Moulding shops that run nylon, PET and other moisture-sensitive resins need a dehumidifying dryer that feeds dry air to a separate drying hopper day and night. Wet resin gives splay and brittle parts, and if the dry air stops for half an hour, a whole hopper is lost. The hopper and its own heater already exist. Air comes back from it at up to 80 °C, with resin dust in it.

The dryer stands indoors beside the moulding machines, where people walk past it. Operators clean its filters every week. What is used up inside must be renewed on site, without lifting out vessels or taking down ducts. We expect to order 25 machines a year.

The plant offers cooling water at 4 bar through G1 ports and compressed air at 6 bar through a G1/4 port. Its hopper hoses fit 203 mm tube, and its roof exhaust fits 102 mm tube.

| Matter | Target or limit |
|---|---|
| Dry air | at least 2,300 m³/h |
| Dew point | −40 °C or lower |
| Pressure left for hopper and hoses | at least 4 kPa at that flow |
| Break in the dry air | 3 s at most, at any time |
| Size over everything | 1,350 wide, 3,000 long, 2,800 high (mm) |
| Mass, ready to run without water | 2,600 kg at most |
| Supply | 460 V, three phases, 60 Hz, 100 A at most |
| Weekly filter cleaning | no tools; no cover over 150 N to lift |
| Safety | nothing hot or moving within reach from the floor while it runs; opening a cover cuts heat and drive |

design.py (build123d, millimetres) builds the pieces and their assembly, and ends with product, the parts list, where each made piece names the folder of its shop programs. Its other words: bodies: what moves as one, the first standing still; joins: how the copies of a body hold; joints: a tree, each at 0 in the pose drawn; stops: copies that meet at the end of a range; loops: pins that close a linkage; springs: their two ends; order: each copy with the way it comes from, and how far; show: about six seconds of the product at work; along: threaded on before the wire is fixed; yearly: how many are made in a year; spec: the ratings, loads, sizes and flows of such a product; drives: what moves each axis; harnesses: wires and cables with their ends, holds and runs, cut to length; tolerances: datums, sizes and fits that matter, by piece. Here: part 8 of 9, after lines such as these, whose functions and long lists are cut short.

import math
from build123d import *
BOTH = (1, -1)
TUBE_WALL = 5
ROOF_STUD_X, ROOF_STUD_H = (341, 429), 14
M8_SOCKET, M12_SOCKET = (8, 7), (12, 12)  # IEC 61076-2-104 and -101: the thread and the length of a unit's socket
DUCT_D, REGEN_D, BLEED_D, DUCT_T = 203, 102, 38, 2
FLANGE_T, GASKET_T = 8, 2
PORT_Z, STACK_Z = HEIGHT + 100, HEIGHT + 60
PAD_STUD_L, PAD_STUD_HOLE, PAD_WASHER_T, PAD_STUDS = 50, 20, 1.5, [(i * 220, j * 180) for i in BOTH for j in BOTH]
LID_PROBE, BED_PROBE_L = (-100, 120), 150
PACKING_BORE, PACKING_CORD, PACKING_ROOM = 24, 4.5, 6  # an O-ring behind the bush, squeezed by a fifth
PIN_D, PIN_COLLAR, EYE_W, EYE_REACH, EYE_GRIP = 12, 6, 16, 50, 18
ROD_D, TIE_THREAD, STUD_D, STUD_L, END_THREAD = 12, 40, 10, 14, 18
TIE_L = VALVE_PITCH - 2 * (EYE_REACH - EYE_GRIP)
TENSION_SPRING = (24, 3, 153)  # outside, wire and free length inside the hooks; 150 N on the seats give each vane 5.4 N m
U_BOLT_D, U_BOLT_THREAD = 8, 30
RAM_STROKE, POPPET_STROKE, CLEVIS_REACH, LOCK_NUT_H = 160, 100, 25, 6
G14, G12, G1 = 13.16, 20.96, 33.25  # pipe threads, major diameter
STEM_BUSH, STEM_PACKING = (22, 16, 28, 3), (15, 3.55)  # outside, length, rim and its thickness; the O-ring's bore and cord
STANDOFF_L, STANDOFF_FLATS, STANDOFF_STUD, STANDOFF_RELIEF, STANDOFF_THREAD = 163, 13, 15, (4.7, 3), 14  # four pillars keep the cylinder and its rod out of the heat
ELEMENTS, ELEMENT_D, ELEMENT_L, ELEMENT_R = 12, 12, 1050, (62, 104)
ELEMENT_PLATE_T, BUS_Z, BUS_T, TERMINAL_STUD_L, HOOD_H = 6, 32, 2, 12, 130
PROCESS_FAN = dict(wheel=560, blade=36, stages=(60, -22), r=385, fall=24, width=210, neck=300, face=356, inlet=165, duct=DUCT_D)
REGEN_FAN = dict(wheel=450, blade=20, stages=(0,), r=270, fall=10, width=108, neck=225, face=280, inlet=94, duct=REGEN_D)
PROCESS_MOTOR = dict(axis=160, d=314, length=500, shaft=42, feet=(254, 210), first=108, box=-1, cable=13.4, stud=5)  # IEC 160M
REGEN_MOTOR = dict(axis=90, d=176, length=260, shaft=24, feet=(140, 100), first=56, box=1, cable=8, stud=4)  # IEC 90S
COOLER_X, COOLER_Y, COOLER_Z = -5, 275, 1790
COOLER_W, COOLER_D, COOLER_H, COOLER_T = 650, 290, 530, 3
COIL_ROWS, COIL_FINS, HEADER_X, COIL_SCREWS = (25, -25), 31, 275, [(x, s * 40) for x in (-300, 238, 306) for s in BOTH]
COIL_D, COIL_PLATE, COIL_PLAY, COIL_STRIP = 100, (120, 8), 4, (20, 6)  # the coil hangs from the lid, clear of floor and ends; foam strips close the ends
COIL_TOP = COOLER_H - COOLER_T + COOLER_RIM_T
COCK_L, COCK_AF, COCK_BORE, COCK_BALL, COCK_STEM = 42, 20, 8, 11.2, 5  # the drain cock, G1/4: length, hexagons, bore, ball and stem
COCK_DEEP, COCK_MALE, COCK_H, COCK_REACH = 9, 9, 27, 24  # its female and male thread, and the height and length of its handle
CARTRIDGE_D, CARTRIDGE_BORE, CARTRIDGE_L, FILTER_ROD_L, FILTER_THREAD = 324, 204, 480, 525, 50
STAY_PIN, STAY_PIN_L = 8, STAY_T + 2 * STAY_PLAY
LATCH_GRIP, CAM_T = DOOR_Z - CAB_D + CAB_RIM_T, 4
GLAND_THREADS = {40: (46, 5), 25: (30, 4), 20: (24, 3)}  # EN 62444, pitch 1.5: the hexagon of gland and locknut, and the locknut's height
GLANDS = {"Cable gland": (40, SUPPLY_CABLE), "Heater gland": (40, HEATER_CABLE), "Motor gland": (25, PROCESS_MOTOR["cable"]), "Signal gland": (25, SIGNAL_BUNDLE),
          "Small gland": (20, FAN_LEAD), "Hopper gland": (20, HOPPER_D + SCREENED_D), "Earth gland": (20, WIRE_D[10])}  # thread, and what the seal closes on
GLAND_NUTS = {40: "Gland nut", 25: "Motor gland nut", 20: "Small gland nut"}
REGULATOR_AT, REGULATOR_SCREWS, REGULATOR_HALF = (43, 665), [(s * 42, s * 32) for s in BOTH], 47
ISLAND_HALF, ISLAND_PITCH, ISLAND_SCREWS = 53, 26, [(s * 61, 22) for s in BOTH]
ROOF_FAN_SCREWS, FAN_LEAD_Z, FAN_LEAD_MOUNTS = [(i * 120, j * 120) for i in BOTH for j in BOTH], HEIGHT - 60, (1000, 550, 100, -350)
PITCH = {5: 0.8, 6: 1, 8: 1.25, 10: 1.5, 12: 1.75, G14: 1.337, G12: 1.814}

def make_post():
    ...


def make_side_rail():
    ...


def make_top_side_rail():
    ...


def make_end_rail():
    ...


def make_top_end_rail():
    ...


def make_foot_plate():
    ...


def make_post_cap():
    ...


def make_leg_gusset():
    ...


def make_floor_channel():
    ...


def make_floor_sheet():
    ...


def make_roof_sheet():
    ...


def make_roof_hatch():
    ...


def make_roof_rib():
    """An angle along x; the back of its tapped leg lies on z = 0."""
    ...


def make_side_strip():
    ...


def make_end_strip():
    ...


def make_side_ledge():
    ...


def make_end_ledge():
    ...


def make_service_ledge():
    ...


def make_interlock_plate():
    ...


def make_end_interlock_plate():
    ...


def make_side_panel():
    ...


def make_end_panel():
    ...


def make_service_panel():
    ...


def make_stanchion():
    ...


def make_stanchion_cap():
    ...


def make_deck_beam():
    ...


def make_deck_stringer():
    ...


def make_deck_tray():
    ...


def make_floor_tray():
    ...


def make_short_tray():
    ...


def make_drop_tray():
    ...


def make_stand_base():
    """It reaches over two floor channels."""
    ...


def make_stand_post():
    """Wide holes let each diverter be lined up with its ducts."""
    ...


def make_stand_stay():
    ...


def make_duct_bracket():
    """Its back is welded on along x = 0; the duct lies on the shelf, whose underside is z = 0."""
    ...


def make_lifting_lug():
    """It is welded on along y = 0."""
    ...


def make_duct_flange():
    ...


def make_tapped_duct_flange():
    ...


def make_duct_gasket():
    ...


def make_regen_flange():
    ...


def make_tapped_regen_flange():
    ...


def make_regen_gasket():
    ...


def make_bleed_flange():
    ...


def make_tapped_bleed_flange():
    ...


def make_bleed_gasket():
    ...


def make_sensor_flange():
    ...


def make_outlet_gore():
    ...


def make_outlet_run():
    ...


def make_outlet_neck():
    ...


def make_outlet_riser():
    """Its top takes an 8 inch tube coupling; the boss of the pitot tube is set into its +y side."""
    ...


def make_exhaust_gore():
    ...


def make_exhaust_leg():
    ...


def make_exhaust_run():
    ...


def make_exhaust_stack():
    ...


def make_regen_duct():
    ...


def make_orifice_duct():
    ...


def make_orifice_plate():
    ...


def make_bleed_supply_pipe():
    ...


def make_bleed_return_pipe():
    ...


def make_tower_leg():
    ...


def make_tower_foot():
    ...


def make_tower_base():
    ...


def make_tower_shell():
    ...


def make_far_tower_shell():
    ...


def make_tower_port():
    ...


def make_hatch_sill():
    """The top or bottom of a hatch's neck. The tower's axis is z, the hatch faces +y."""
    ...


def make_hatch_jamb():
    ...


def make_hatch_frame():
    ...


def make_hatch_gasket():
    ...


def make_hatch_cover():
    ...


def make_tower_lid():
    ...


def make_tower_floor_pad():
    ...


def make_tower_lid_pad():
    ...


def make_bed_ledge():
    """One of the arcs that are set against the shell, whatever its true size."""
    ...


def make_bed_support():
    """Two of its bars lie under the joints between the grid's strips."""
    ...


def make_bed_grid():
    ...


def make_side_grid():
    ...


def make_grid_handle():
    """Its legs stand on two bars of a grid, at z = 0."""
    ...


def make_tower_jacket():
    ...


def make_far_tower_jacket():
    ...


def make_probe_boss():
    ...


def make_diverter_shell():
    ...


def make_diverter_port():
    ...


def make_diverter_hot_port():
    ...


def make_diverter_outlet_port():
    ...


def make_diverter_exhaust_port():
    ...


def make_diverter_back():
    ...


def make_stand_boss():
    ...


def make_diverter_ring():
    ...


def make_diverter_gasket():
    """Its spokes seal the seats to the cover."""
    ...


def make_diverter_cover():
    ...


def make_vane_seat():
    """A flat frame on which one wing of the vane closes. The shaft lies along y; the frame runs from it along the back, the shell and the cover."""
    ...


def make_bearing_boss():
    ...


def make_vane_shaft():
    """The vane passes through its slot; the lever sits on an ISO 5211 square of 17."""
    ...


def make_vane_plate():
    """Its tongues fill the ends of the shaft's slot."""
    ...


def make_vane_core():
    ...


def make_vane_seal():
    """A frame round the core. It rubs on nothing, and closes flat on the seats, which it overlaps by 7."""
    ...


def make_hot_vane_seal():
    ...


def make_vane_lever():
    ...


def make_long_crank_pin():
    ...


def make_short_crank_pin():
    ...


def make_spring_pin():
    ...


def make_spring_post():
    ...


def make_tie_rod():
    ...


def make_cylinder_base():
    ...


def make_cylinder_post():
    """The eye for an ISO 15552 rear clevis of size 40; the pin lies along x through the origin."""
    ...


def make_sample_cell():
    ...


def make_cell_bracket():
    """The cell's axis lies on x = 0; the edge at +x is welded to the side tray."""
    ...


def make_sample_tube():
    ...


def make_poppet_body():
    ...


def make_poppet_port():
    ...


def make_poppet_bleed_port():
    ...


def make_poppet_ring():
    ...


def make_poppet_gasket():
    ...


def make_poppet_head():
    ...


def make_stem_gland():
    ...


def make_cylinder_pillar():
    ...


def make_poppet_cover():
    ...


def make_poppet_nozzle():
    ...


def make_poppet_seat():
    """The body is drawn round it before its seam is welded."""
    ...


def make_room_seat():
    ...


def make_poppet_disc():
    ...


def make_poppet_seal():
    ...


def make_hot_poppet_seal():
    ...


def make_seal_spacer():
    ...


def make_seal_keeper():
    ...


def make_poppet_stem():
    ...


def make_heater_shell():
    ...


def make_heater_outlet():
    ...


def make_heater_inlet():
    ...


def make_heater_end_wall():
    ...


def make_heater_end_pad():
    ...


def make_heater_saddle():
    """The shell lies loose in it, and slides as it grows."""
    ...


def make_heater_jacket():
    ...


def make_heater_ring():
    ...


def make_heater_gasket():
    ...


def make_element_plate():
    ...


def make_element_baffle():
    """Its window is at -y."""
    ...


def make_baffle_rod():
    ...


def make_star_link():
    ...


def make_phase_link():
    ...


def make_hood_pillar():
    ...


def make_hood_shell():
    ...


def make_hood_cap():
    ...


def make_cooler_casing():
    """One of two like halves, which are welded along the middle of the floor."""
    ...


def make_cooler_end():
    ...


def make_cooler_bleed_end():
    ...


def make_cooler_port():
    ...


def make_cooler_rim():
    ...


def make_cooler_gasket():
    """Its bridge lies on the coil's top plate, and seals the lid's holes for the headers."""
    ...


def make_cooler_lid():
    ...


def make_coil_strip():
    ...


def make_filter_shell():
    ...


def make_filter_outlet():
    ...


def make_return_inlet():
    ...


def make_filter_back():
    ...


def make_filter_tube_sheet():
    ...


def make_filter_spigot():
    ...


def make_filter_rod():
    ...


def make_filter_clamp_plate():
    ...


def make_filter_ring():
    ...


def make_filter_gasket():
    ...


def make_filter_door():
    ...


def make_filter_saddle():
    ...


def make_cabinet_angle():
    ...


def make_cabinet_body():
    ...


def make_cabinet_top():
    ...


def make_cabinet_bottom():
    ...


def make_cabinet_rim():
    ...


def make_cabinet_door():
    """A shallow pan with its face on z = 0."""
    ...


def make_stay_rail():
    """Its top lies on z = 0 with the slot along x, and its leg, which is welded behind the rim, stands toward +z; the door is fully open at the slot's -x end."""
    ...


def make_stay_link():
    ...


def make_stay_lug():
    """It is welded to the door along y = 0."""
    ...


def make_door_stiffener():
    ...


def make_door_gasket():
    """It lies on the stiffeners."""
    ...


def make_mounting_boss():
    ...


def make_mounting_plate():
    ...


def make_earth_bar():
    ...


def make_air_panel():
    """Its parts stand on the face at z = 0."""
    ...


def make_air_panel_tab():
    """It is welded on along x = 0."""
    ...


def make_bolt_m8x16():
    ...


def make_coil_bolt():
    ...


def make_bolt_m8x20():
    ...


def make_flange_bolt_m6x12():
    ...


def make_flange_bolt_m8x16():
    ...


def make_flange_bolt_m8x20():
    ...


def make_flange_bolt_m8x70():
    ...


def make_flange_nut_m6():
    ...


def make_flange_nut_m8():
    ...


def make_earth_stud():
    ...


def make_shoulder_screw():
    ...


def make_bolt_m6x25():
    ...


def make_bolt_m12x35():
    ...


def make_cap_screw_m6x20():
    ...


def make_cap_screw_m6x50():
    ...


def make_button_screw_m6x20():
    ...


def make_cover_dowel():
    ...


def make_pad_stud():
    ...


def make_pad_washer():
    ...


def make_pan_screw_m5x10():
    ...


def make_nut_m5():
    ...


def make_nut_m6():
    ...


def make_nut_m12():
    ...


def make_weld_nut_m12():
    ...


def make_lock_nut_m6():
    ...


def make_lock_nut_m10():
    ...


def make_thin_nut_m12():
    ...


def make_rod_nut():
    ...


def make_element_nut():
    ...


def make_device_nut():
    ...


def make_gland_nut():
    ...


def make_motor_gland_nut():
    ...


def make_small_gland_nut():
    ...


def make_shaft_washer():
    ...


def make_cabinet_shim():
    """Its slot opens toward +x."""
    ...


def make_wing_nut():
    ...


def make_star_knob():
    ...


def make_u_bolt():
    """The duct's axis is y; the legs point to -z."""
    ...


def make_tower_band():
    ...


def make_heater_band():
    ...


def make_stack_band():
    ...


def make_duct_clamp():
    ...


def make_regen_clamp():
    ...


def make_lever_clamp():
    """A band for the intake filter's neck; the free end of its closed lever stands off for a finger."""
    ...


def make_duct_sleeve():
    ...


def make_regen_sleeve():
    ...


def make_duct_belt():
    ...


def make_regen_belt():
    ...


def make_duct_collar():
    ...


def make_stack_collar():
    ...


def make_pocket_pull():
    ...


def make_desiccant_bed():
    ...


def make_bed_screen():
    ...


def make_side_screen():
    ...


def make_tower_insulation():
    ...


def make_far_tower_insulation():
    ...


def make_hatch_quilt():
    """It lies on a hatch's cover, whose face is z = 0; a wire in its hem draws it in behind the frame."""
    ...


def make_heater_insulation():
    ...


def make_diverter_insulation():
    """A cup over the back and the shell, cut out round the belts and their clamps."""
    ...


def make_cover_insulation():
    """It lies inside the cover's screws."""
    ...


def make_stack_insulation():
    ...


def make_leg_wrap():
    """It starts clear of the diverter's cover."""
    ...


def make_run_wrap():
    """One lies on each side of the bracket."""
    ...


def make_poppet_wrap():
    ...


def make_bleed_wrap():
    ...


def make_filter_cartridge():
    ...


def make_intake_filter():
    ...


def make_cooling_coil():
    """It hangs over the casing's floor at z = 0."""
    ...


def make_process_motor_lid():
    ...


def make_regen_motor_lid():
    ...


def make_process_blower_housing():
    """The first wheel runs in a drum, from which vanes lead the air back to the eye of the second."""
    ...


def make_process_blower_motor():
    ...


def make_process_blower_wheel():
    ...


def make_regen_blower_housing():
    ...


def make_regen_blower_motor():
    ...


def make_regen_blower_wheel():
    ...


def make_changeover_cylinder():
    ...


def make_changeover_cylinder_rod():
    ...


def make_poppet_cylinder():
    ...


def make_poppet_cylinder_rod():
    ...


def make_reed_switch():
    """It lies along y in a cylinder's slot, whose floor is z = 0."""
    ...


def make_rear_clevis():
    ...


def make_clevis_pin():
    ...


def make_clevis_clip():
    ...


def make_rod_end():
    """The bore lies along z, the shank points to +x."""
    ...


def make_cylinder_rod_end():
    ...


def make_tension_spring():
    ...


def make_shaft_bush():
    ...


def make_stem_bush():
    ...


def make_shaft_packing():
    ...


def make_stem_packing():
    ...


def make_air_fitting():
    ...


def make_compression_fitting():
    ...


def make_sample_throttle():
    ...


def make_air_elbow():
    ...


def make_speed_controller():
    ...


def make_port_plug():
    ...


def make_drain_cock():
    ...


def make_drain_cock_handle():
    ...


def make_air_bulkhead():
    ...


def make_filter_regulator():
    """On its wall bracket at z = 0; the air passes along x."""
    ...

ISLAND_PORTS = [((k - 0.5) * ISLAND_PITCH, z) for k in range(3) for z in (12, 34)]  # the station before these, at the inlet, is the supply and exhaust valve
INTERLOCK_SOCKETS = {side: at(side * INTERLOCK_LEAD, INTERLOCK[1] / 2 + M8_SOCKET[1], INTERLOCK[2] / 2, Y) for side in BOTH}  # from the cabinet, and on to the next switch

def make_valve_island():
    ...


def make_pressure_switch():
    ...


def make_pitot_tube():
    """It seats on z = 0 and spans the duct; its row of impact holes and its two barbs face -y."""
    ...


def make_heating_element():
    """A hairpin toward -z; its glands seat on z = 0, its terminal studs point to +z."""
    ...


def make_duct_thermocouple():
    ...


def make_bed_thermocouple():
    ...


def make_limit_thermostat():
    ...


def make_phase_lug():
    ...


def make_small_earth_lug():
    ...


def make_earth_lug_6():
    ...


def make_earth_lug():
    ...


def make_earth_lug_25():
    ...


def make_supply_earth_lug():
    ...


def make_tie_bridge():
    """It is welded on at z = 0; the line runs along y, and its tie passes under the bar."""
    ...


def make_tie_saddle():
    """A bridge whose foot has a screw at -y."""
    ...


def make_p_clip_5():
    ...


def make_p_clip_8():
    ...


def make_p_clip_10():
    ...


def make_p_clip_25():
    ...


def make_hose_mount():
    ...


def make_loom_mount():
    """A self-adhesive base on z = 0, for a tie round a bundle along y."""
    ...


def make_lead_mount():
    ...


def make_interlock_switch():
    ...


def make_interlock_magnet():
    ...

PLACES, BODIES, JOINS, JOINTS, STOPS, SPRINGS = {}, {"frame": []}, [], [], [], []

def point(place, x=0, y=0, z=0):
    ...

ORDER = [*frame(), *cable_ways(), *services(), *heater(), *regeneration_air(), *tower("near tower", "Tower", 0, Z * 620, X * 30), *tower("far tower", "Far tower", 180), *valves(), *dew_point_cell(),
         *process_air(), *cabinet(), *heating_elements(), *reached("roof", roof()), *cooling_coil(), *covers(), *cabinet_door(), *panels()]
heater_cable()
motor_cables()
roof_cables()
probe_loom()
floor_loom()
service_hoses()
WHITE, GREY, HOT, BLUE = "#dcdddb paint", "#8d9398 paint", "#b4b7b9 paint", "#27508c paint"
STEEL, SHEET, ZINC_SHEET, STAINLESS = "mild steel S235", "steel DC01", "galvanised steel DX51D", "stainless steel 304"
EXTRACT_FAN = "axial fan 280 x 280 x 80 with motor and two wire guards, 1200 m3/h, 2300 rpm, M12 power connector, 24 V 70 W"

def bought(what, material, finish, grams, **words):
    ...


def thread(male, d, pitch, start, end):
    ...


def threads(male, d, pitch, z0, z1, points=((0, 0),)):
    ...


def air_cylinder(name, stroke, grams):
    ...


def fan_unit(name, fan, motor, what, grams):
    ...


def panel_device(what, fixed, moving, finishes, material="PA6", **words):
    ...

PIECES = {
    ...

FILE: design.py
    "Pad stud": bought("weld stud M6 x 50 with flange 14, steel 4.8, copper plated", STEEL, "copper plated steel", 11, threads=threads(True, 6, PITCH[6], 3, PAD_STUD_L)),
    "Pad washer": bought("large or penny washer M6, 40 x 1.5, zinc steel", "steel", "zinc steel", 14),
    **{f"Flange nut M{d}": bought(f"serrated flange nut M{d}, class 8, zinc plated, DIN 6923", "steel", "zinc steel", grams, threads=threads(False, d, PITCH[d], 0, d))
       for d, grams in ((6, 4), (8, 8))},
    "Earth stud": bought("weld stud M6 x 16 with flange 14, steel 4.8, copper plated", STEEL, "copper plated steel", 5, threads=threads(True, 6, PITCH[6], 3, 16)),
    "Shoulder screw": bought("shoulder screw 8 x 6, M6, with a locking patch", "steel", "zinc steel", 9, threads=threads(True, 6, PITCH[6], -STAY_PIN_L, -STAY_PIN_L - 9.5)),
    "Earth lug": bought("bare ring terminal 10 mm2, M6", "copper, tinned", "tin", 4),
    "Small earth lug": bought("bare ring terminal for 1.5 to 2.5 mm2, M6", "copper, tinned", "tin", 2),
    "Earth lug 6": bought("bare ring terminal for 4 to 6 mm2, M6", "copper, tinned", "tin", 3),
    "Earth lug 25": bought("bare ring terminal 25 mm2, M6", "copper, tinned", "tin", 7),
    "Supply earth lug": bought("compression tube lug for a 35 mm2 conductor, stud M8", "copper, tinned", "tin", 12),
    "Phase lug": bought("nickel ring terminal 25 mm2, M6, 650 C", "nickel", "nickel", 7),
    "Tie bridge": bought("weld-on steel bridge for a cable tie, 20 x 19 x 6", STEEL, WHITE, 8),
    "Tie saddle": bought("screw-on steel saddle for a cable tie, 38 x 12 x 6, for M5", STEEL, "zinc steel", 8),
    **{f"P clip {d}": bought(f"rubber-lined P-clip {d}, 12 wide, for M5, DIN 3016", "steel and EPDM", "zinc steel", grams) for d, grams in ((5, 4), (8, 5), (10, 6), (25, 12))},
    "Hose mount": bought("self-adhesive tie mount 20 x 20, with its tie", "PA66", "black plastic", 2),
    "Loom mount": bought("self-adhesive tie mount 20 x 20", "PA66", "black plastic", 2),
    "Lead mount": bought("self-adhesive tie mount 20 x 20, with its tie", "PA66", "black plastic", 2),
    "Interlock switch": bought("coded magnetic safety switch 36 x 26 x 13, 2 NC for series wiring, two M8 4-pin connectors, 24 V", "PA6", "red plastic", 30,
                               threads=[thread(False, M8_SOCKET[0], 1, *[point(INTERLOCK_SOCKETS[-1], z=z) for z in (0, -M8_SOCKET[1])])]),
    "Bridging plug": bought("M8 4-pin end plug for a chain of safety switches, pins 1-2 and 3-4 bridged", "PUR and brass", "black plastic", 4, threads=threads(True, M8_SOCKET[0], 1, 0, -5)),
    "Interlock magnet": bought("coded magnet actuator 36 x 26 x 13", "PA6 and ferrite", "red plastic", 25),
    "U bolt": bought("U-bolt M8 for 102 tube, DIN 3570", "steel", "zinc steel", 125,
                     threads=threads(True, U_BOLT_D, PITCH[8], 10 - REGEN_D / 2 - U_BOLT_THREAD, 10 - REGEN_D / 2, [(s * (REGEN_D + U_BOLT_D) / 2, 0) for s in BOTH])),
    "Duct collar": bought("silicone grommet for tube 203, sheet 2", "silicone", "#a8402c rubber", 50),
    "Stack collar": bought("silicone grommet for tube 102, sheet 2, 300 C", "silicone", "#a8402c rubber", 25),
    "Stack insulation": bought("foil-faced mineral wool pipe section 102 x 25, 1100 long, 650 C", "mineral wool felt", "aluminium", 1300),
    **{name: bought("foil-faced glass fibre needle mat 10 mm, with lacing wire, 550 C", "glass fibre felt", "aluminium", grams)
       for name, grams in (("Leg wrap", 110), ("Run wrap", 160), ("Poppet wrap", 140), ("Bleed wrap", 380))},
    "Reed switch": bought("clip-on reed switch for a cylinder slot, 1 NO, 24 V, with a 5 m lead at right angles", "PA6", "black plastic", 8),
    "Limit thermostat": bought("stem thermostat, thermal cut-out 300 C with manual reset, 1 NC, M12 connector, G1/4, stem 6 x 120", "stainless steel and aluminium", "aluminium", 380,
                               threads=threads(True, G14, PITCH[G14], 0, -12)),
    "Drain cock": bought("mini ball valve G1/4, male to female, T handle, 15 bar", "brass", "nickel", 62,
                         threads=[thread(s < 0, G14, PITCH[G14], (s * COCK_L / 2, 0, 0), (s * (COCK_L / 2 - COCK_DEEP), 0, 0)) for s in (-1, 1)]),
    "Drain cock handle": bought("mini ball valve G1/4, male to female, T handle, 15 bar", "aluminium", "red paint", 7),
    "Shaft washer": bought("large or penny washer M8, 40 x 1.5, zinc steel", "steel", "zinc steel", 14),
    "Cabinet shim": bought("slotted shims 50 x 50 for M8, a pack of 0.5, 1 and 2 thick", STAINLESS, "stainless steel", 70),
    "Device nut": bought("panel nut M22 x 1.5", "brass", "chrome", 8, threads=threads(False, 22, 1.5, 0, 5)),
    **{GLAND_NUTS[size]: bought(f"gland locknut M{size} x 1.5", "brass", "chrome", grams, threads=threads(False, size, 1.5, 0, GLAND_THREADS[size][1])) for size, grams in ((40, 24), (25, 9), (20, 5))},
    **{name: bought(f"brass cable gland M{GLANDS[name][0]} x 1.5, {what}", "brass", "chrome", grams, threads=threads(True, GLANDS[name][0], 1.5, 0, -9)) for name, what, grams in (
        ("Cable gland", "cable 22 to 32 mm", 170), ("Heater gland", "cable 19 to 28 mm, silicone seal", 170), ("Motor gland", "cable 9 to 17 mm", 60),
        ("Signal gland", "with a slit insert for four cables of 4 to 6 mm", 60), ("Small gland", "cable 7 to 13 mm", 35),
        ("Hopper gland", "with an insert for two cables of 4 to 6 mm", 35), ("Earth gland", "cable 5 to 9 mm", 35))},
    "Hopper socket": bought("circular connector M23, panel socket with 12 contacts and made-up leads, 24 V, rear thread M20 x 1.5", "brass and PBT", "nickel", 45, threads=threads(True, 20, 1.5, 0, -10)),
    "Hose grommet": bought("open rubber grommet for hole 30, sheet 3", "rubber EPDM", "black rubber", 4),
    "Star knob": bought("star knob 40, M8x16 stud, DIN 6336", "PA6 and steel", "black plastic", 25, threads=threads(True, 8, 1.25, 0, -16)),
    "Pocket pull": bought("snap-in pocket pull 92 x 36", "ABS", "black plastic", 20),
    "Tower band": bought("stainless band clamp 19 x 0.6 for 878", "stainless steel", "stainless steel", 270, flexible=True),
    "Heater band": bought("stainless band clamp 19 x 0.6 for 316", "stainless steel", "stainless steel", 110, flexible=True),
    "Stack band": bought("stainless band clamp 19 x 0.6 for 152", "stainless steel", "stainless steel", 60, flexible=True),
    "Duct clamp": bought("worm drive hose clamp 200-220", "stainless steel", "stainless steel", 50, flexible=True),
    "Regen clamp": bought("worm drive hose clamp 100-120", "stainless steel", "stainless steel", 32, flexible=True),
    "Lever clamp": bought("quick-release hose clamp for 108, 12 wide, with over-centre hand lever", "stainless steel", "stainless steel", 45, flexible=True),
    "Duct sleeve": bought("silicone hose sleeve 203 x 80", "silicone", "#c8551e rubber", 190),
    "Regen sleeve": bought("silicone hose sleeve 102 x 80", "silicone", "#c8551e rubber", 95),
    "Duct belt": bought("open fabric expansion joint for tube 203, 70 wide, glass felt under PTFE-coated glass cloth, 400 C, 20 kPa", "glass fibre felt and cloth", "#8b8d8f plastic", 130),
    "Regen belt": bought("open fabric expansion joint for tube 102, 70 wide, glass felt under PTFE-coated glass cloth, 400 C, 20 kPa", "glass fibre felt and cloth", "#8b8d8f plastic", 65),
    "Hot vane seal": bought("endless gasket tape 32 x 6, 340 x 230, wire-reinforced glass fibre, graphited, 500 C", "glass fibre felt and cloth", "#3c3e40 plastic", 190),
    "Hot poppet seal": bought("ring gasket 124 x 62 x 3, wire-reinforced glass fibre, graphited, 500 C", "glass fibre felt and cloth", "#3c3e40 plastic", 27),
    "Desiccant bed": bought("molecular sieve 13X beads, 4 x 6 mesh (3.6 to 4.8), 197 litres", "zeolite", "#c9a872 plastic", 135000),
    "Bed screen": bought("stainless wire cloth, 12 mesh, strip 261 x 794 with its ends turned up 12", STAINLESS, "stainless steel", 320),
    "Side screen": bought("stainless wire cloth, 12 mesh, segment 266 x 750 with its arc turned up 12", STAINLESS, "stainless steel", 235),
    **{name: bought("mineral wool blanket 38 mm, 128 kg/m3, 650 C", "mineral wool felt", "#c9b96e plastic", 11200) for name in ("Tower insulation", "Far tower insulation")},
    "Hatch quilt": bought("removable insulation quilt 25 mm in glass cloth, with draw wire, 550 C", "glass fibre felt and cloth", "#8b8d8f plastic", 550),
    "Heater insulation": bought("ceramic fibre blanket 30 mm, 128 kg/m3, 1200 C", "ceramic fibre felt", "#efeee8 plastic", 3600),
    "Diverter insulation": bought("foil-faced mineral wool mat 20 mm on wire netting, 650 C", "mineral wool felt", "aluminium", 720),
    "Cover insulation": bought("foil-faced mineral wool mat 20 mm, 650 C", "mineral wool felt", "aluminium", 210),
    "Filter cartridge": bought("pleated air filter cartridge 324 x 204 x 480, 20 m2, 150 C", "aramid felt and steel", "#ece6d2 plastic", 5500),
    "Intake filter": bought("pleated intake air filter 200 x 105 with rubber neck 102", "polyester felt and rubber", "#ece6d2 plastic", 700),
    "Cooling coil": bought("finned water cooling coil 500 x 530, four rows, 35 kW, G1", "copper and aluminium", "copper", 24000,
                           threads=threads(False, 8, 1.25, COIL_TOP, COIL_TOP - COIL_PLATE[1], COIL_SCREWS)
                           + threads(False, G1, 2.309, STACK_Z - COOLER_Z - COOLER_T, STACK_Z - COOLER_Z - COOLER_T - 20, [(HEADER_X, y) for y in COIL_ROWS])),
    **fan_unit("Process", PROCESS_FAN, PROCESS_MOTOR, "two-stage pressure blower 560 with IEC 160M motor, 460 V 15 kW, 3520 rpm, 2550 m3/h at 14000 Pa", (67000, 118000, 24000, 220)),
    **fan_unit("Regen", REGEN_FAN, REGEN_MOTOR, "pressure blower 450 with IEC 90S motor, 460 V 1.5 kW, 3450 rpm, 480 m3/h at 4800 Pa", (24000, 16000, 4000, 65)),
    **air_cylinder("Changeover cylinder", RAM_STROKE, (900, 450)),
    **air_cylinder("Poppet cylinder", POPPET_STROKE, (760, 360)),
    "Rear clevis": bought("ISO 15552 rear clevis, size 40", "aluminium", "aluminium", 110),
    "Clevis pin": bought("grooved clevis pin 12 x 57", "steel C45", "zinc steel", 56),
    "Rod end": bought("lined rod end with M12 socket, eye 12 x 16", "steel", "zinc steel", 110, threads=[thread(False, 12, 1.75, (EYE_REACH, 0, 0), (EYE_REACH - 22, 0, 0))]),
    "Cylinder rod end": bought("lined rod end with M12x1.25 socket, eye 12 x 16", "steel", "zinc steel", 110, threads=[thread(False, 12, 1.25, (EYE_REACH, 0, 0), (EYE_REACH - 22, 0, 0))]),
    "Tension spring": bought(f"tension spring with hooks, wire {TENSION_SPRING[1]}, outside {TENSION_SPRING[0]}, free length {TENSION_SPRING[2]}, 38 coils, 2 N/mm",
                             "stainless spring steel 301", "stainless steel", 145),
    "Shaft bush": bought("flanged graphite bronze bush 25 x 32 x 20, flange 39 x 3.5, 400 C", "bronze", "bronze", 60),

    "Shaft packing": bought(f"ORING {PACKING_BORE}x{PACKING_CORD}", "rubber FFKM", "black rubber", 3),
    "Stem bush": bought("flanged graphite bronze bush 16 x 22 x 16, flange 28 x 3, 400 C", "bronze", "bronze", 30),
    "Stem packing": bought(f"ORING {STEM_PACKING[0]}x{STEM_PACKING[1]}", "rubber FFKM", "black rubber", 1),
    "Air fitting": bought("push-in fitting G1/4 for tube 8, FKM seal", "brass", "chrome", 20, threads=threads(True, G14, PITCH[G14], 0, -8)),
    "Compression fitting": bought("twin-ferrule compression fitting G1/4 for tube 8", "stainless steel 316", "stainless steel", 48, threads=threads(True, G14, PITCH[G14], 0, -8)),
    "Sample throttle": bought("exhaust throttle with sintered silencer G1/4, set to 2 l/min", "brass", "brass", 25, threads=threads(True, G14, PITCH[G14], 0, -8)),
    "Air elbow": bought("swivel push-in elbow G1/4 for tube 8, FKM seal", "brass", "chrome", 35, threads=threads(True, G14, PITCH[G14], 0, -8)),
    "Speed controller": bought("meter-out flow control elbow G1/4 for tube 8, with lock nut, FKM seal", "brass", "chrome", 50, threads=threads(True, G14, PITCH[G14], 0, -8)),
    "Port plug": bought("hexagon screw plug G1/4", "steel", "zinc steel", 22, threads=threads(True, G14, PITCH[G14], 0, -10)),
    "Air bulkhead": bought("bulkhead union G1/4 to tube 8, M22 x 1.5", "brass", "chrome", 90, threads=threads(True, 22, 1.5, 0, -20) + threads(False, G14, PITCH[G14], 16, 3)),
    "Filter regulator": bought("air filter-regulator G1/4 with lockable dump valve and gauge", "aluminium", "grey paint", 520,
                               threads=[thread(False, G14, PITCH[G14], (s * REGULATOR_HALF, 0, 30), (s * (REGULATOR_HALF - 12), 0, 30)) for s in BOTH]),
    "Valve island": bought("manifold with three 5/2 solenoid valves G1/4 and a normally closed 3/2 supply and exhaust valve, 24 V DC 3 W, M12 connector, silenced exhausts", "aluminium", "anodised aluminium", 1400,
                           threads=[thread(False, G14, PITCH[G14], (x, -35, z), (x, -25, z)) for x, z in ISLAND_PORTS] + [thread(False, G14, PITCH[G14], (-ISLAND_HALF, 0, 30), (10 - ISLAND_HALF, 0, 30))]),
    "Pressure switch": bought("differential air pressure switch 0.2 to 5 kPa, 50 kPa at most, M8 connector, 24 V", "PC", "grey plastic", 150),
    "Pitot tube": bought("averaging pitot tube 10 x 200, swivel gland G1/4, two barbs 6", STAINLESS, "stainless steel", 180, threads=threads(True, G14, PITCH[G14], 0, -12)),
    "Heating element": bought("finned tubular heating element 266 V 3750 W, moving air, U 42 x 1050, fins 26, cold bend, cold ends 190, M16", "stainless steel 321", "stainless steel", 1600,
                              threads=[t for s in BOTH for p in [[(s * (ELEMENT_R[1] - ELEMENT_R[0]) / 2, 0)]]
                                       for t in threads(True, 16, 1.5, 0, 18, p) + threads(True, 5, 0.8, BUS_Z, BUS_Z + TERMINAL_STUD_L, p)]),
    "Duct thermocouple": bought("duplex temperature probe K, 6 x 100, G1/4, cable", "stainless steel", "stainless steel", 70, threads=threads(True, G14, PITCH[G14], 0, -12)),
    "Bed thermocouple": bought(f"temperature probe K, 6 x {BED_PROBE_L}, G1/4, cable", "stainless steel", "stainless steel", 80, threads=threads(True, G14, PITCH[G14], 0, -12)),
    "Dew point sensor": bought("dew point transmitter -80 to 20 C, G1/2, M12 connector, 24 V, 4-20 mA", "stainless steel", "stainless steel", 160, threads=threads(True, G12, PITCH[G12], 0, -10)),
    "Cable entry": bought("snap-in cable entry plate 112 x 36, 20 membrane grommets with strain relief", "PA6 and TPE", "black plastic", 50),
    "Touch screen": bought("touch panel 10.1 inch, cut-out 260 x 202, 24 V", "PC-ABS", "#1d2226 plastic", 1100),
    "Cabinet fan": bought("cabinet filter fan, cut-out 177, 105 m3/h, 24 V 8 W", "ABS V0", "grey plastic", 1300),
    "Cabinet vent": bought("cabinet outlet grille with filter mat, 177 square", "ABS V0", "grey plastic", 330),
    "Roof fan": bought(EXTRACT_FAN, "aluminium", "black paint", 1900, threads=threads(False, 6, PITCH[6], 0, -8, ROOF_FAN_SCREWS)),
    "Roof fan wheel": bought(EXTRACT_FAN, "steel", "black paint", 700),
    "Alarm lamp": bought("red LED alarm lamp for a 22 mm hole, 24 V", "PC", "red plastic", 20, threads=threads(True, 22, 1.5, 0, -12)),
    **panel_device("emergency stop mushroom switch for a 22 mm hole, latching, two break contacts", "Stop button", "Stop button head", ("yellow plastic", "red plastic")),
    **panel_device("selector switch 22 mm, two latched positions, 1 NO", "Run switch", "Run switch knob", ("chrome", "black plastic")),
    **panel_device("key selector switch 22 mm, spring return, 2 NO and 1 NC", "Setup switch", "Setup switch key", ("chrome", "nickel"), "zinc"),
    **panel_device("door-coupled rotary isolator switch handle, lockable, with detents", "Isolator bezel", "Isolator handle", ("yellow plastic", "red plastic")),
    **panel_device("quarter-turn latch 22 x 22 with detents", "Door latch", "Door latch insert", ("chrome", "chrome"), "zinc", threads=threads(False, 5, 0.8, -LATCH_GRIP - CAM_T, -10)),
    "Door latch cam": bought("quarter-turn latch tongue 45, square 8", "steel", "zinc steel", 28),
    "Hinge pin half": bought("weld-on bullet hinge 14 x 80, pin half", STEEL, WHITE, 55),
    "Hinge socket half": bought("weld-on bullet hinge 14 x 80, socket half", STEEL, WHITE, 35),
    "Din rail": bought("DIN rail 35 x 7.5, 560 long", "steel", "zinc steel", 190),
    "Rail end clamp": bought("clip-on end clamp for DIN rail, 6 wide", "PA6", "grey plastic", 7),
    "Wireway": bought("slotted wiring duct 40 x 60, 560 long", "PVC", "grey plastic", 230),
    "Wireway cover": bought("cover for wiring duct 40, 558 long", "PVC", "grey plastic", 55),
    "Upright wireway": bought("slotted wiring duct 40 x 60, 720 long", "PVC", "grey plastic", 270),
    "Upright wireway cover": bought("cover for wiring duct 40, 718 long", "PVC", "grey plastic", 70),
    "Main breaker": bought("moulded-case breaker 3-pole 100 A 480 V with control taps, rotary drive and shaft", "BMC", "#2b2e31 plastic", 1500),
    "Control transformer": bought("control transformer 460 V to 120 V, 350 VA", "steel and copper", "#3c4044 paint", 5500),
    **{name: bought(what, "PA6 V0", finish, grams) for name, what, finish, grams in (
        ("Heater breaker", "circuit breaker 3-pole C70 480 V", "#e4e4e0 plastic", 600),
        ("Process motor breaker", "motor protection breaker 3-pole 20-25 A 480 V", "#55595d plastic", 350),
        ("Regen motor breaker", "motor protection breaker 3-pole 2.5-4 A 480 V", "#55595d plastic", 330),
        ("Control breaker", "circuit breaker 2-pole C4 480 V", "#e4e4e0 plastic", 240),
        ("Line contactor", "contactor 3-pole 110 A, with a mirror contact, coil 24 V DC", "#55595d plastic", 1500),
        ("Distribution block", "distribution terminal block 3-pole 125 A; a pole takes 35 mm2 in, and 25, 10 and 6 mm2 out", "grey plastic", 420),
        ("Heater contactor", "contactor 3-pole 95 A, with a mirror contact, coil 24 V DC", "#55595d plastic", 1400),
        ("Heater fuses", "rail fuse holder 3-pole 22 x 58, with semiconductor fuses aR 80 A 690 V", "#e4e4e0 plastic", 640),
        ("Motor contactor", "contactor 3-pole 32 A, with twin line clamps and a mirror contact, coil 24 V DC", "#55595d plastic", 530),
        ("Heater relay", "three-phase solid state relay 100 A 480 V on heat sink with fan, control 24 V DC", "black plastic", 2400),
        ("Power supply", "rail power supply 24 V 10 A 240 W", "#b9bdc1 plastic", 1000),
        ("Controller", "dryer PLC for DIN rail, 16 inputs, 12 outputs, Ethernet and RS-485, 24 V 12 W", "#4d5a63 plastic", 420),
        ("Analogue module", "PLC analogue module, 8 thermocouple or 4-20 mA in, RS-485, 70 wide, 24 V", "#4d5a63 plastic", 220),
        ("Phase monitor", "phase sequence and phase loss relay, 3 x 460 V, 1 NO", "#e4e4e0 plastic", 130),
        ("Safety relay", "safety relay 24 V, two channels with cross-fault detection, feedback loop, 3 NO and 1 NC", "yellow plastic", 200))},
    "Terminal row": bought("rail terminal block, 6 feed-through and 2 earth terminals 10 mm2 57 A", "copper alloy in PA6 V0", "grey plastic", 140),
    "Safety terminal row": bought("rail terminal block, 8 three-wire terminals 2.5 mm2, with two plug-in bridges", "copper alloy in PA6 V0", "orange plastic", 80),
    "Signal terminal row": bought("rail terminal block, 14 double-deck terminals 2.5 mm2, with plug-in bridges", "copper alloy in PA6 V0", "grey plastic", 190),
    "Door terminal row": bought("rail terminal block, 12 double-deck terminals 2.5 mm2", "copper alloy in PA6 V0", "grey plastic", 150),
    "Fuse terminal row": bought("rail terminal block for 24 V, four 5 x 20 fuses of 4, 4, 6.3 and 2 A with six clamps each, and eighteen 0 V clamps", "copper alloy in PA6 V0", "grey plastic", 180),
}
for name, planned in {
    "Cylinder pillar": threads(True, 6, 1, 0, -STANDOFF_STUD) + threads(False, 6, 1, STANDOFF_L, STANDOFF_L - STANDOFF_THREAD),
    "Tie rod": threads(True, 12, 1.75, 0, TIE_THREAD) + threads(True, 12, 1.75, TIE_L, TIE_L - TIE_THREAD),
    "Filter rod": threads(True, 12, 1.75, FILTER_ROD_L, FILTER_ROD_L - FILTER_THREAD),
    "Sensor flange": threads(False, G14, PITCH[G14], FLANGE_T, 0),
    "Top end rail": threads(False, 6, 1, 0, -TUBE_WALL, [(x, 0) for x in ROOF_STUD_X]),
}.items():
    PIECES[name]["threads"] = planned


def copies(piece, shape):
    return [place * shape for place in PLACES[piece]]


if __name__ == "__main__":
    assembly = Compound(children=[
        # Frame, skin, deck and trays
        *copies("Post", make_post()),  # Post
        *copies("Side rail", make_side_rail()),  # Side rail
        *copies("Top side rail", make_top_side_rail()),  # Top side rail
        *copies("End rail", make_end_rail()),  # End rail
        *copies("Top end rail", make_top_end_rail()),  # Top end rail
        *copies("Foot plate", make_foot_plate()),  # Foot plate
        *copies("Post cap", make_post_cap()),  # Post cap
        *copies("Leg gusset", make_leg_gusset()),  # Leg gusset
        *copies("Floor channel", make_floor_channel()),  # Floor channel
        *copies("Floor sheet", make_floor_sheet()),  # Floor sheet
        *copies("Roof sheet", make_roof_sheet()),  # Roof sheet
        *copies("Roof hatch", make_roof_hatch()),  # Roof hatch
        *copies("Roof rib", make_roof_rib()),  # Roof rib
        *copies("Side strip", make_side_strip()),  # Side strip
        *copies("End strip", make_end_strip()),  # End strip
        *copies("Side ledge", make_side_ledge()),  # Side ledge
        *copies("End ledge", make_end_ledge()),  # End ledge
        *copies("Service ledge", make_service_ledge()),  # Service ledge
        *copies("Interlock plate", make_interlock_plate()),  # Interlock plate
        *copies("End interlock plate", make_end_interlock_plate()),  # End interlock plate
        *copies("Side panel", make_side_panel()),  # Side panel
        *copies("End panel", make_end_panel()),  # End panel
        *copies("Service panel", make_service_panel()),  # Service panel
        *copies("Stanchion", make_stanchion()),  # Stanchion
        *copies("Stanchion cap", make_stanchion_cap()),  # Stanchion cap
        *copies("Deck beam", make_deck_beam()),  # Deck beam
        *copies("Deck stringer", make_deck_stringer()),  # Deck stringer
        *copies("Deck tray", make_deck_tray()),  # Deck tray
        *copies("Floor tray", make_floor_tray()),  # Floor tray
        *copies("Short tray", make_short_tray()),  # Short tray
        *copies("Drop tray", make_drop_tray()),  # Drop tray
        *copies("Stand base", make_stand_base()),  # Stand base
        *copies("Stand post", make_stand_post()),  # Stand post
        *copies("Stand stay", make_stand_stay()),  # Stand stay
        *copies("Duct bracket", make_duct_bracket()),  # Duct bracket
        *copies("Lifting lug", make_lifting_lug()),  # Lifting lug
        # Ducts and flanges
        *copies("Duct flange", make_duct_flange()),  # Duct flange
        *copies("Tapped duct flange", make_tapped_duct_flange()),  # Tapped duct flange
        *copies("Duct gasket", make_duct_gasket()),  # Duct gasket
        *copies("Regen flange", make_regen_flange()),  # Regen flange
        *copies("Tapped regen flange", make_tapped_regen_flange()),  # Tapped regen flange
        *copies("Regen gasket", make_regen_gasket()),  # Regen gasket
        *copies("Bleed flange", make_bleed_flange()),  # Bleed flange
        *copies("Tapped bleed flange", make_tapped_bleed_flange()),  # Tapped bleed flange
        *copies("Bleed gasket", make_bleed_gasket()),  # Bleed gasket
        *copies("Sensor flange", make_sensor_flange()),  # Sensor flange
        *copies("Outlet gore", make_outlet_gore()),  # Outlet gore
        *copies("Outlet run", make_outlet_run()),  # Outlet run
        *copies("Outlet neck", make_outlet_neck()),  # Outlet neck
        *copies("Outlet riser", make_outlet_riser()),  # Outlet riser
        *copies("Exhaust gore", make_exhaust_gore()),  # Exhaust gore
        *copies("Exhaust leg", make_exhaust_leg()),  # Exhaust leg
        *copies("Exhaust run", make_exhaust_run()),  # Exhaust run
        *copies("Exhaust stack", make_exhaust_stack()),  # Exhaust stack
        *copies("Regen duct", make_regen_duct()),  # Regen duct
        *copies("Orifice duct", make_orifice_duct()),  # Orifice duct
        *copies("Orifice plate", make_orifice_plate()),  # Orifice plate
        *copies("Bleed supply pipe", make_bleed_supply_pipe()),  # Bleed supply pipe
        *copies("Bleed return pipe", make_bleed_return_pipe()),  # Bleed return pipe
        # Towers
        *copies("Tower leg", make_tower_leg()),  # Tower leg
        *copies("Tower foot", make_tower_foot()),  # Tower foot
        *copies("Tower base", make_tower_base()),  # Tower base
        *copies("Tower shell", make_tower_shell()),  # Tower shell
        *copies("Far tower shell", make_far_tower_shell()),  # Far tower shell
        *copies("Tower port", make_tower_port()),  # Tower port
        *copies("Hatch sill", make_hatch_sill()),  # Hatch sill
        *copies("Hatch jamb", make_hatch_jamb()),  # Hatch jamb
        *copies("Hatch frame", make_hatch_frame()),  # Hatch frame
        *copies("Hatch gasket", make_hatch_gasket()),  # Hatch gasket
        *copies("Hatch cover", make_hatch_cover()),  # Hatch cover
        *copies("Tower lid", make_tower_lid()),  # Tower lid
        *copies("Tower floor pad", make_tower_floor_pad()),  # Tower floor pad
        *copies("Tower lid pad", make_tower_lid_pad()),  # Tower lid pad
        *copies("Bed ledge", make_bed_ledge()),  # Bed ledge
        *copies("Bed support", make_bed_support()),  # Bed support
        *copies("Bed grid", make_bed_grid()),  # Bed grid
        *copies("Side grid", make_side_grid()),  # Side grid
        *copies("Grid handle", make_grid_handle()),  # Grid handle
        *copies("Tower jacket", make_tower_jacket()),  # Tower jacket
        *copies("Far tower jacket", make_far_tower_jacket()),  # Far tower jacket
        *copies("Probe boss", make_probe_boss()),  # Probe boss
        # Diverter valves and linkage
        *copies("Diverter shell", make_diverter_shell()),  # Diverter shell
        *copies("Diverter port", make_diverter_port()),  # Diverter port
        *copies("Diverter hot port", make_diverter_hot_port()),  # Diverter hot port
        *copies("Diverter outlet port", make_diverter_outlet_port()),  # Diverter outlet port
        *copies("Diverter exhaust port", make_diverter_exhaust_port()),  # Diverter exhaust port
        *copies("Diverter back", make_diverter_back()),  # Diverter back
        *copies("Stand boss", make_stand_boss()),  # Stand boss
        *copies("Diverter ring", make_diverter_ring()),  # Diverter ring
        *copies("Diverter gasket", make_diverter_gasket()),  # Diverter gasket
        *copies("Diverter cover", make_diverter_cover()),  # Diverter cover
        *copies("Vane seat", make_vane_seat()),  # Vane seat
        *copies("Bearing boss", make_bearing_boss()),  # Bearing boss
        *copies("Vane shaft", make_vane_shaft()),  # Vane shaft
        *copies("Vane plate", make_vane_plate()),  # Vane plate
        *copies("Vane seal", make_vane_seal()),  # Vane seal
        *copies("Hot vane seal", make_hot_vane_seal()),  # Hot vane seal
        *copies("Vane core", make_vane_core()),  # Vane core
        *copies("Vane lever", make_vane_lever()),  # Vane lever
        *copies("Long crank pin", make_long_crank_pin()),  # Long crank pin
        *copies("Short crank pin", make_short_crank_pin()),  # Short crank pin
        *copies("Spring pin", make_spring_pin()),  # Spring pin
        *copies("Spring post", make_spring_post()),  # Spring post
        *copies("Tie rod", make_tie_rod()),  # Tie rod
        *copies("Cylinder base", make_cylinder_base()),  # Cylinder base
        *copies("Cylinder post", make_cylinder_post()),  # Cylinder post
        # Dew point cell
        *copies("Sample cell", make_sample_cell()),  # Sample cell
        *copies("Cell bracket", make_cell_bracket()),  # Cell bracket
        *copies("Sample tube", make_sample_tube()),  # Sample tube
        # Poppet valves
        *copies("Poppet body", make_poppet_body()),  # Poppet body
        *copies("Poppet port", make_poppet_port()),  # Poppet port
        *copies("Poppet bleed port", make_poppet_bleed_port()),  # Poppet bleed port
        *copies("Poppet ring", make_poppet_ring()),  # Poppet ring
        *copies("Poppet gasket", make_poppet_gasket()),  # Poppet gasket
        *copies("Poppet head", make_poppet_head()),  # Poppet head
        *copies("Stem gland", make_stem_gland()),  # Stem gland
        *copies("Cylinder pillar", make_cylinder_pillar()),  # Cylinder pillar
        *copies("Poppet cover", make_poppet_cover()),  # Poppet cover
        *copies("Poppet nozzle", make_poppet_nozzle()),  # Poppet nozzle
        *copies("Poppet seat", make_poppet_seat()),  # Poppet seat
        *copies("Room seat", make_room_seat()),  # Room seat
        *copies("Poppet disc", make_poppet_disc()),  # Poppet disc
        *copies("Poppet seal", make_poppet_seal()),  # Poppet seal
        *copies("Hot poppet seal", make_hot_poppet_seal()),  # Hot poppet seal
        *copies("Seal spacer", make_seal_spacer()),  # Seal spacer
        *copies("Seal keeper", make_seal_keeper()),  # Seal keeper
        *copies("Poppet stem", make_poppet_stem()),  # Poppet stem
        # Regeneration heater
        *copies("Heater shell", make_heater_shell()),  # Heater shell
        *copies("Heater outlet", make_heater_outlet()),  # Heater outlet
        *copies("Heater inlet", make_heater_inlet()),  # Heater inlet
        *copies("Heater end wall", make_heater_end_wall()),  # Heater end wall
        *copies("Heater end pad", make_heater_end_pad()),  # Heater end pad
        *copies("Heater saddle", make_heater_saddle()),  # Heater saddle
        *copies("Heater jacket", make_heater_jacket()),  # Heater jacket
        *copies("Heater ring", make_heater_ring()),  # Heater ring
        *copies("Heater gasket", make_heater_gasket()),  # Heater gasket
        *copies("Element plate", make_element_plate()),  # Element plate
        *copies("Element baffle", make_element_baffle()),  # Element baffle
        *copies("Baffle rod", make_baffle_rod()),  # Baffle rod
        *copies("Star link", make_star_link()),  # Star link
        *copies("Phase link", make_phase_link()),  # Phase link
        *copies("Hood pillar", make_hood_pillar()),  # Hood pillar
        *copies("Hood shell", make_hood_shell()),  # Hood shell
        *copies("Hood cap", make_hood_cap()),  # Hood cap
        # Cooler and return filter
        *copies("Cooler casing", make_cooler_casing()),  # Cooler casing
        *copies("Cooler end", make_cooler_end()),  # Cooler end
        *copies("Cooler bleed end", make_cooler_bleed_end()),  # Cooler bleed end
        *copies("Cooler port", make_cooler_port()),  # Cooler port
        *copies("Cooler rim", make_cooler_rim()),  # Cooler rim
        *copies("Cooler gasket", make_cooler_gasket()),  # Cooler gasket
        *copies("Cooler lid", make_cooler_lid()),  # Cooler lid
        *copies("Coil strip", make_coil_strip()),  # Coil strip
        *copies("Filter shell", make_filter_shell()),  # Filter shell
        *copies("Filter outlet", make_filter_outlet()),  # Filter outlet
        *copies("Return inlet", make_return_inlet()),  # Return inlet
        *copies("Filter back", make_filter_back()),  # Filter back
        *copies("Filter tube sheet", make_filter_tube_sheet()),  # Filter tube sheet
        *copies("Filter spigot", make_filter_spigot()),  # Filter spigot
        *copies("Filter rod", make_filter_rod()),  # Filter rod
        *copies("Filter clamp plate", make_filter_clamp_plate()),  # Filter clamp plate
        *copies("Filter ring", make_filter_ring()),  # Filter ring
        *copies("Filter gasket", make_filter_gasket()),  # Filter gasket
        *copies("Filter door", make_filter_door()),  # Filter door
        *copies("Filter saddle", make_filter_saddle()),  # Filter saddle
        # Control cabinet and air panel
        *copies("Cabinet angle", make_cabinet_angle()),  # Cabinet angle
        *copies("Cabinet body", make_cabinet_body()),  # Cabinet body
        *copies("Cabinet top", make_cabinet_top()),  # Cabinet top
        *copies("Cabinet bottom", make_cabinet_bottom()),  # Cabinet bottom
        *copies("Cabinet rim", make_cabinet_rim()),  # Cabinet rim
        *copies("Cabinet door", make_cabinet_door()),  # Cabinet door
        *copies("Stay rail", make_stay_rail()),  # Stay rail
        *copies("Stay link", make_stay_link()),  # Stay link
        *copies("Stay lug", make_stay_lug()),  # Stay lug
        *copies("Door stiffener", make_door_stiffener()),  # Door stiffener
        *copies("Door gasket", make_door_gasket()),  # Door gasket
        *copies("Mounting boss", make_mounting_boss()),  # Mounting boss
        *copies("Mounting plate", make_mounting_plate()),  # Mounting plate
        *copies("Earth bar", make_earth_bar()),  # Earth bar
        *copies("Air panel", make_air_panel()),  # Air panel
        *copies("Air panel tab", make_air_panel_tab()),  # Air panel tab
        # Bought fasteners
        *copies("Bolt M8x16", make_bolt_m8x16()),  # Bolt M8x16
        *copies("Coil bolt", make_coil_bolt()),  # Coil bolt
        *copies("Bolt M8x20", make_bolt_m8x20()),  # Bolt M8x20
        *copies("Flange bolt M8x16", make_flange_bolt_m8x16()),  # Flange bolt M8x16
        *copies("Flange bolt M8x20", make_flange_bolt_m8x20()),  # Flange bolt M8x20
        *copies("Flange bolt M8x70", make_flange_bolt_m8x70()),  # Flange bolt M8x70
        *copies("Flange bolt M6x12", make_flange_bolt_m6x12()),  # Flange bolt M6x12
        *copies("Flange nut M6", make_flange_nut_m6()),  # Flange nut M6
        *copies("Flange nut M8", make_flange_nut_m8()),  # Flange nut M8
        *copies("Earth stud", make_earth_stud()),  # Earth stud
        *copies("Shoulder screw", make_shoulder_screw()),  # Shoulder screw
        *copies("Bolt M6x25", make_bolt_m6x25()),  # Bolt M6x25
        *copies("Bolt M12x35", make_bolt_m12x35()),  # Bolt M12x35
        *copies("Cap screw M6x20", make_cap_screw_m6x20()),  # Cap screw M6x20
        *copies("Cap screw M6x50", make_cap_screw_m6x50()),  # Cap screw M6x50
        *copies("Button screw M6x20", make_button_screw_m6x20()),  # Button screw M6x20
        *copies("Cover dowel", make_cover_dowel()),  # Cover dowel
        *copies("Pad stud", make_pad_stud()),  # Pad stud
        *copies("Pad washer", make_pad_washer()),  # Pad washer
        *copies("Pan screw M5x10", make_pan_screw_m5x10()),  # Pan screw M5x10
        *copies("Nut M5", make_nut_m5()),  # Nut M5
        *copies("Nut M6", make_nut_m6()),  # Nut M6
        *copies("Nut M12", make_nut_m12()),  # Nut M12
        *copies("Weld nut M12", make_weld_nut_m12()),  # Weld nut M12
        *copies("Lock nut M10", make_lock_nut_m10()),  # Lock nut M10
        *copies("Lock nut M6", make_lock_nut_m6()),  # Lock nut M6
        *copies("Thin nut M12", make_thin_nut_m12()),  # Thin nut M12
        *copies("Rod nut", make_rod_nut()),  # Rod nut
        *copies("Element nut", make_element_nut()),  # Element nut
        *copies("Device nut", make_device_nut()),  # Device nut
        *copies("Gland nut", make_gland_nut()),  # Gland nut
        *copies("Motor gland nut", make_motor_gland_nut()),  # Motor gland nut
        *copies("Small gland nut", make_small_gland_nut()),  # Small gland nut
        *copies("Shaft washer", make_shaft_washer()),  # Shaft washer
        *copies("Cabinet shim", make_cabinet_shim()),  # Cabinet shim
        *copies("Wing nut", make_wing_nut()),  # Wing nut
        *copies("Star knob", make_star_knob()),  # Star knob
        *copies("U bolt", make_u_bolt()),  # U bolt
        *copies("Tower band", make_tower_band()),  # Tower band
        *copies("Heater band", make_heater_band()),  # Heater band
        *copies("Stack band", make_stack_band()),  # Stack band
        *copies("Duct clamp", make_duct_clamp()),  # Duct clamp
        *copies("Regen clamp", make_regen_clamp()),  # Regen clamp
        *copies("Lever clamp", make_lever_clamp()),  # Lever clamp
        *copies("Duct sleeve", make_duct_sleeve()),  # Duct sleeve
        *copies("Regen sleeve", make_regen_sleeve()),  # Regen sleeve
        *copies("Duct belt", make_duct_belt()),  # Duct belt
        *copies("Regen belt", make_regen_belt()),  # Regen belt
        *copies("Duct collar", make_duct_collar()),  # Duct collar
        *copies("Stack collar", make_stack_collar()),  # Stack collar
        *copies("Pocket pull", make_pocket_pull()),  # Pocket pull
        # Bought media and insulation
        *copies("Desiccant bed", make_desiccant_bed()),  # Desiccant bed
        *copies("Bed screen", make_bed_screen()),  # Bed screen
        *copies("Side screen", make_side_screen()),  # Side screen
        *copies("Tower insulation", make_tower_insulation()),  # Tower insulation
        *copies("Far tower insulation", make_far_tower_insulation()),  # Far tower insulation
        *copies("Hatch quilt", make_hatch_quilt()),  # Hatch quilt
        *copies("Heater insulation", make_heater_insulation()),  # Heater insulation
        *copies("Diverter insulation", make_diverter_insulation()),  # Diverter insulation
        *copies("Cover insulation", make_cover_insulation()),  # Cover insulation
        *copies("Stack insulation", make_stack_insulation()),  # Stack insulation
        *copies("Leg wrap", make_leg_wrap()),  # Leg wrap
        *copies("Run wrap", make_run_wrap()),  # Run wrap
        *copies("Poppet wrap", make_poppet_wrap()),  # Poppet wrap
        *copies("Bleed wrap", make_bleed_wrap()),  # Bleed wrap
        *copies("Filter cartridge", make_filter_cartridge()),  # Filter cartridge
        *copies("Intake filter", make_intake_filter()),  # Intake filter
        *copies("Cooling coil", make_cooling_coil()),  # Cooling coil
        # Bought blowers
        *copies("Process blower housing", make_process_blower_housing()),  # Process blower housing
        *copies("Process blower motor", make_process_blower_motor()),  # Process blower motor
        *copies("Process motor lid", make_process_motor_lid()),  # Process motor lid
        *copies("Process blower wheel", make_process_blower_wheel()),  # Process blower wheel
        *copies("Regen blower housing", make_regen_blower_housing()),  # Regen blower housing
        *copies("Regen blower motor", make_regen_blower_motor()),  # Regen blower motor
        *copies("Regen motor lid", make_regen_motor_lid()),  # Regen motor lid
        *copies("Regen blower wheel", make_regen_blower_wheel()),  # Regen blower wheel
        # Bought cylinders, bearings and air parts
        *copies("Changeover cylinder", make_changeover_cylinder()),  # Changeover cylinder
        *copies("Changeover cylinder rod", make_changeover_cylinder_rod()),  # Changeover cylinder rod
        *copies("Poppet cylinder", make_poppet_cylinder()),  # Poppet cylinder
        *copies("Poppet cylinder rod", make_poppet_cylinder_rod()),  # Poppet cylinder rod
        *copies("Reed switch", make_reed_switch()),  # Reed switch
        *copies("Rear clevis", make_rear_clevis()),  # Rear clevis

        *copies("Clevis pin", make_clevis_pin()),  # Clevis pin
        *copies("Clevis clip", make_clevis_clip()),  # Clevis clip
        *copies("Rod end", make_rod_end()),  # Rod end
        *copies("Cylinder rod end", make_cylinder_rod_end()),  # Cylinder rod end
        *copies("Tension spring", make_tension_spring()),  # Tension spring
        *copies("Shaft bush", make_shaft_bush()),  # Shaft bush
        *copies("Shaft packing", make_shaft_packing()),  # Shaft packing
        *copies("Stem bush", make_stem_bush()),  # Stem bush
        *copies("Stem packing", make_stem_packing()),  # Stem packing
        *copies("Air fitting", make_air_fitting()),  # Air fitting
        *copies("Compression fitting", make_compression_fitting()),  # Compression fitting
        *copies("Sample throttle", make_sample_throttle()),  # Sample throttle
        *copies("Air elbow", make_air_elbow()),  # Air elbow
        *copies("Speed controller", make_speed_controller()),  # Speed controller
        *copies("Port plug", make_port_plug()),  # Port plug
        *copies("Drain cock", make_drain_cock()),  # Drain cock
        *copies("Drain cock handle", make_drain_cock_handle()),  # Drain cock handle
        *copies("Air bulkhead", make_air_bulkhead()),  # Air bulkhead
        *copies("Filter regulator", make_filter_regulator()),  # Filter regulator
        *copies("Valve island", make_valve_island()),  # Valve island
        *copies("Pressure switch", make_pressure_switch()),  # Pressure switch
        *copies("Pitot tube", make_pitot_tube()),  # Pitot tube
        # Bought heaters, sensors and electrics
        *copies("Heating element", make_heating_element()),  # Heating element
        *copies("Duct thermocouple", make_duct_thermocouple()),  # Duct thermocouple
        *copies("Bed thermocouple", make_bed_thermocouple()),  # Bed thermocouple
        *copies("Limit thermostat", make_limit_thermostat()),  # Limit thermostat
        *copies("Phase lug", make_phase_lug()),  # Phase lug
        *copies("Earth lug", make_earth_lug()),  # Earth lug
        *copies("Small earth lug", make_small_earth_lug()),  # Small earth lug
        *copies("Earth lug 6", make_earth_lug_6()),  # Earth lug 6
        *copies("Earth lug 25", make_earth_lug_25()),  # Earth lug 25
        *copies("Supply earth lug", make_supply_earth_lug()),  # Supply earth lug
        *copies("Tie bridge", make_tie_bridge()),  # Tie bridge
        *copies("Tie saddle", make_tie_saddle()),  # Tie saddle
        *copies("P clip 5", make_p_clip_5()),  # P clip 5
        *copies("P clip 8", make_p_clip_8()),  # P clip 8
        *copies("P clip 10", make_p_clip_10()),  # P clip 10
        *copies("P clip 25", make_p_clip_25()),  # P clip 25
        *copies("Hose mount", make_hose_mount()),  # Hose mount
        *copies("Loom mount", make_loom_mount()),  # Loom mount
        *copies("Lead mount", make_lead_mount()),  # Lead mount
        *copies("Interlock switch", make_interlock_switch()),  # Interlock switch
        *copies("Interlock magnet", make_interlock_magnet()),  # Interlock magnet
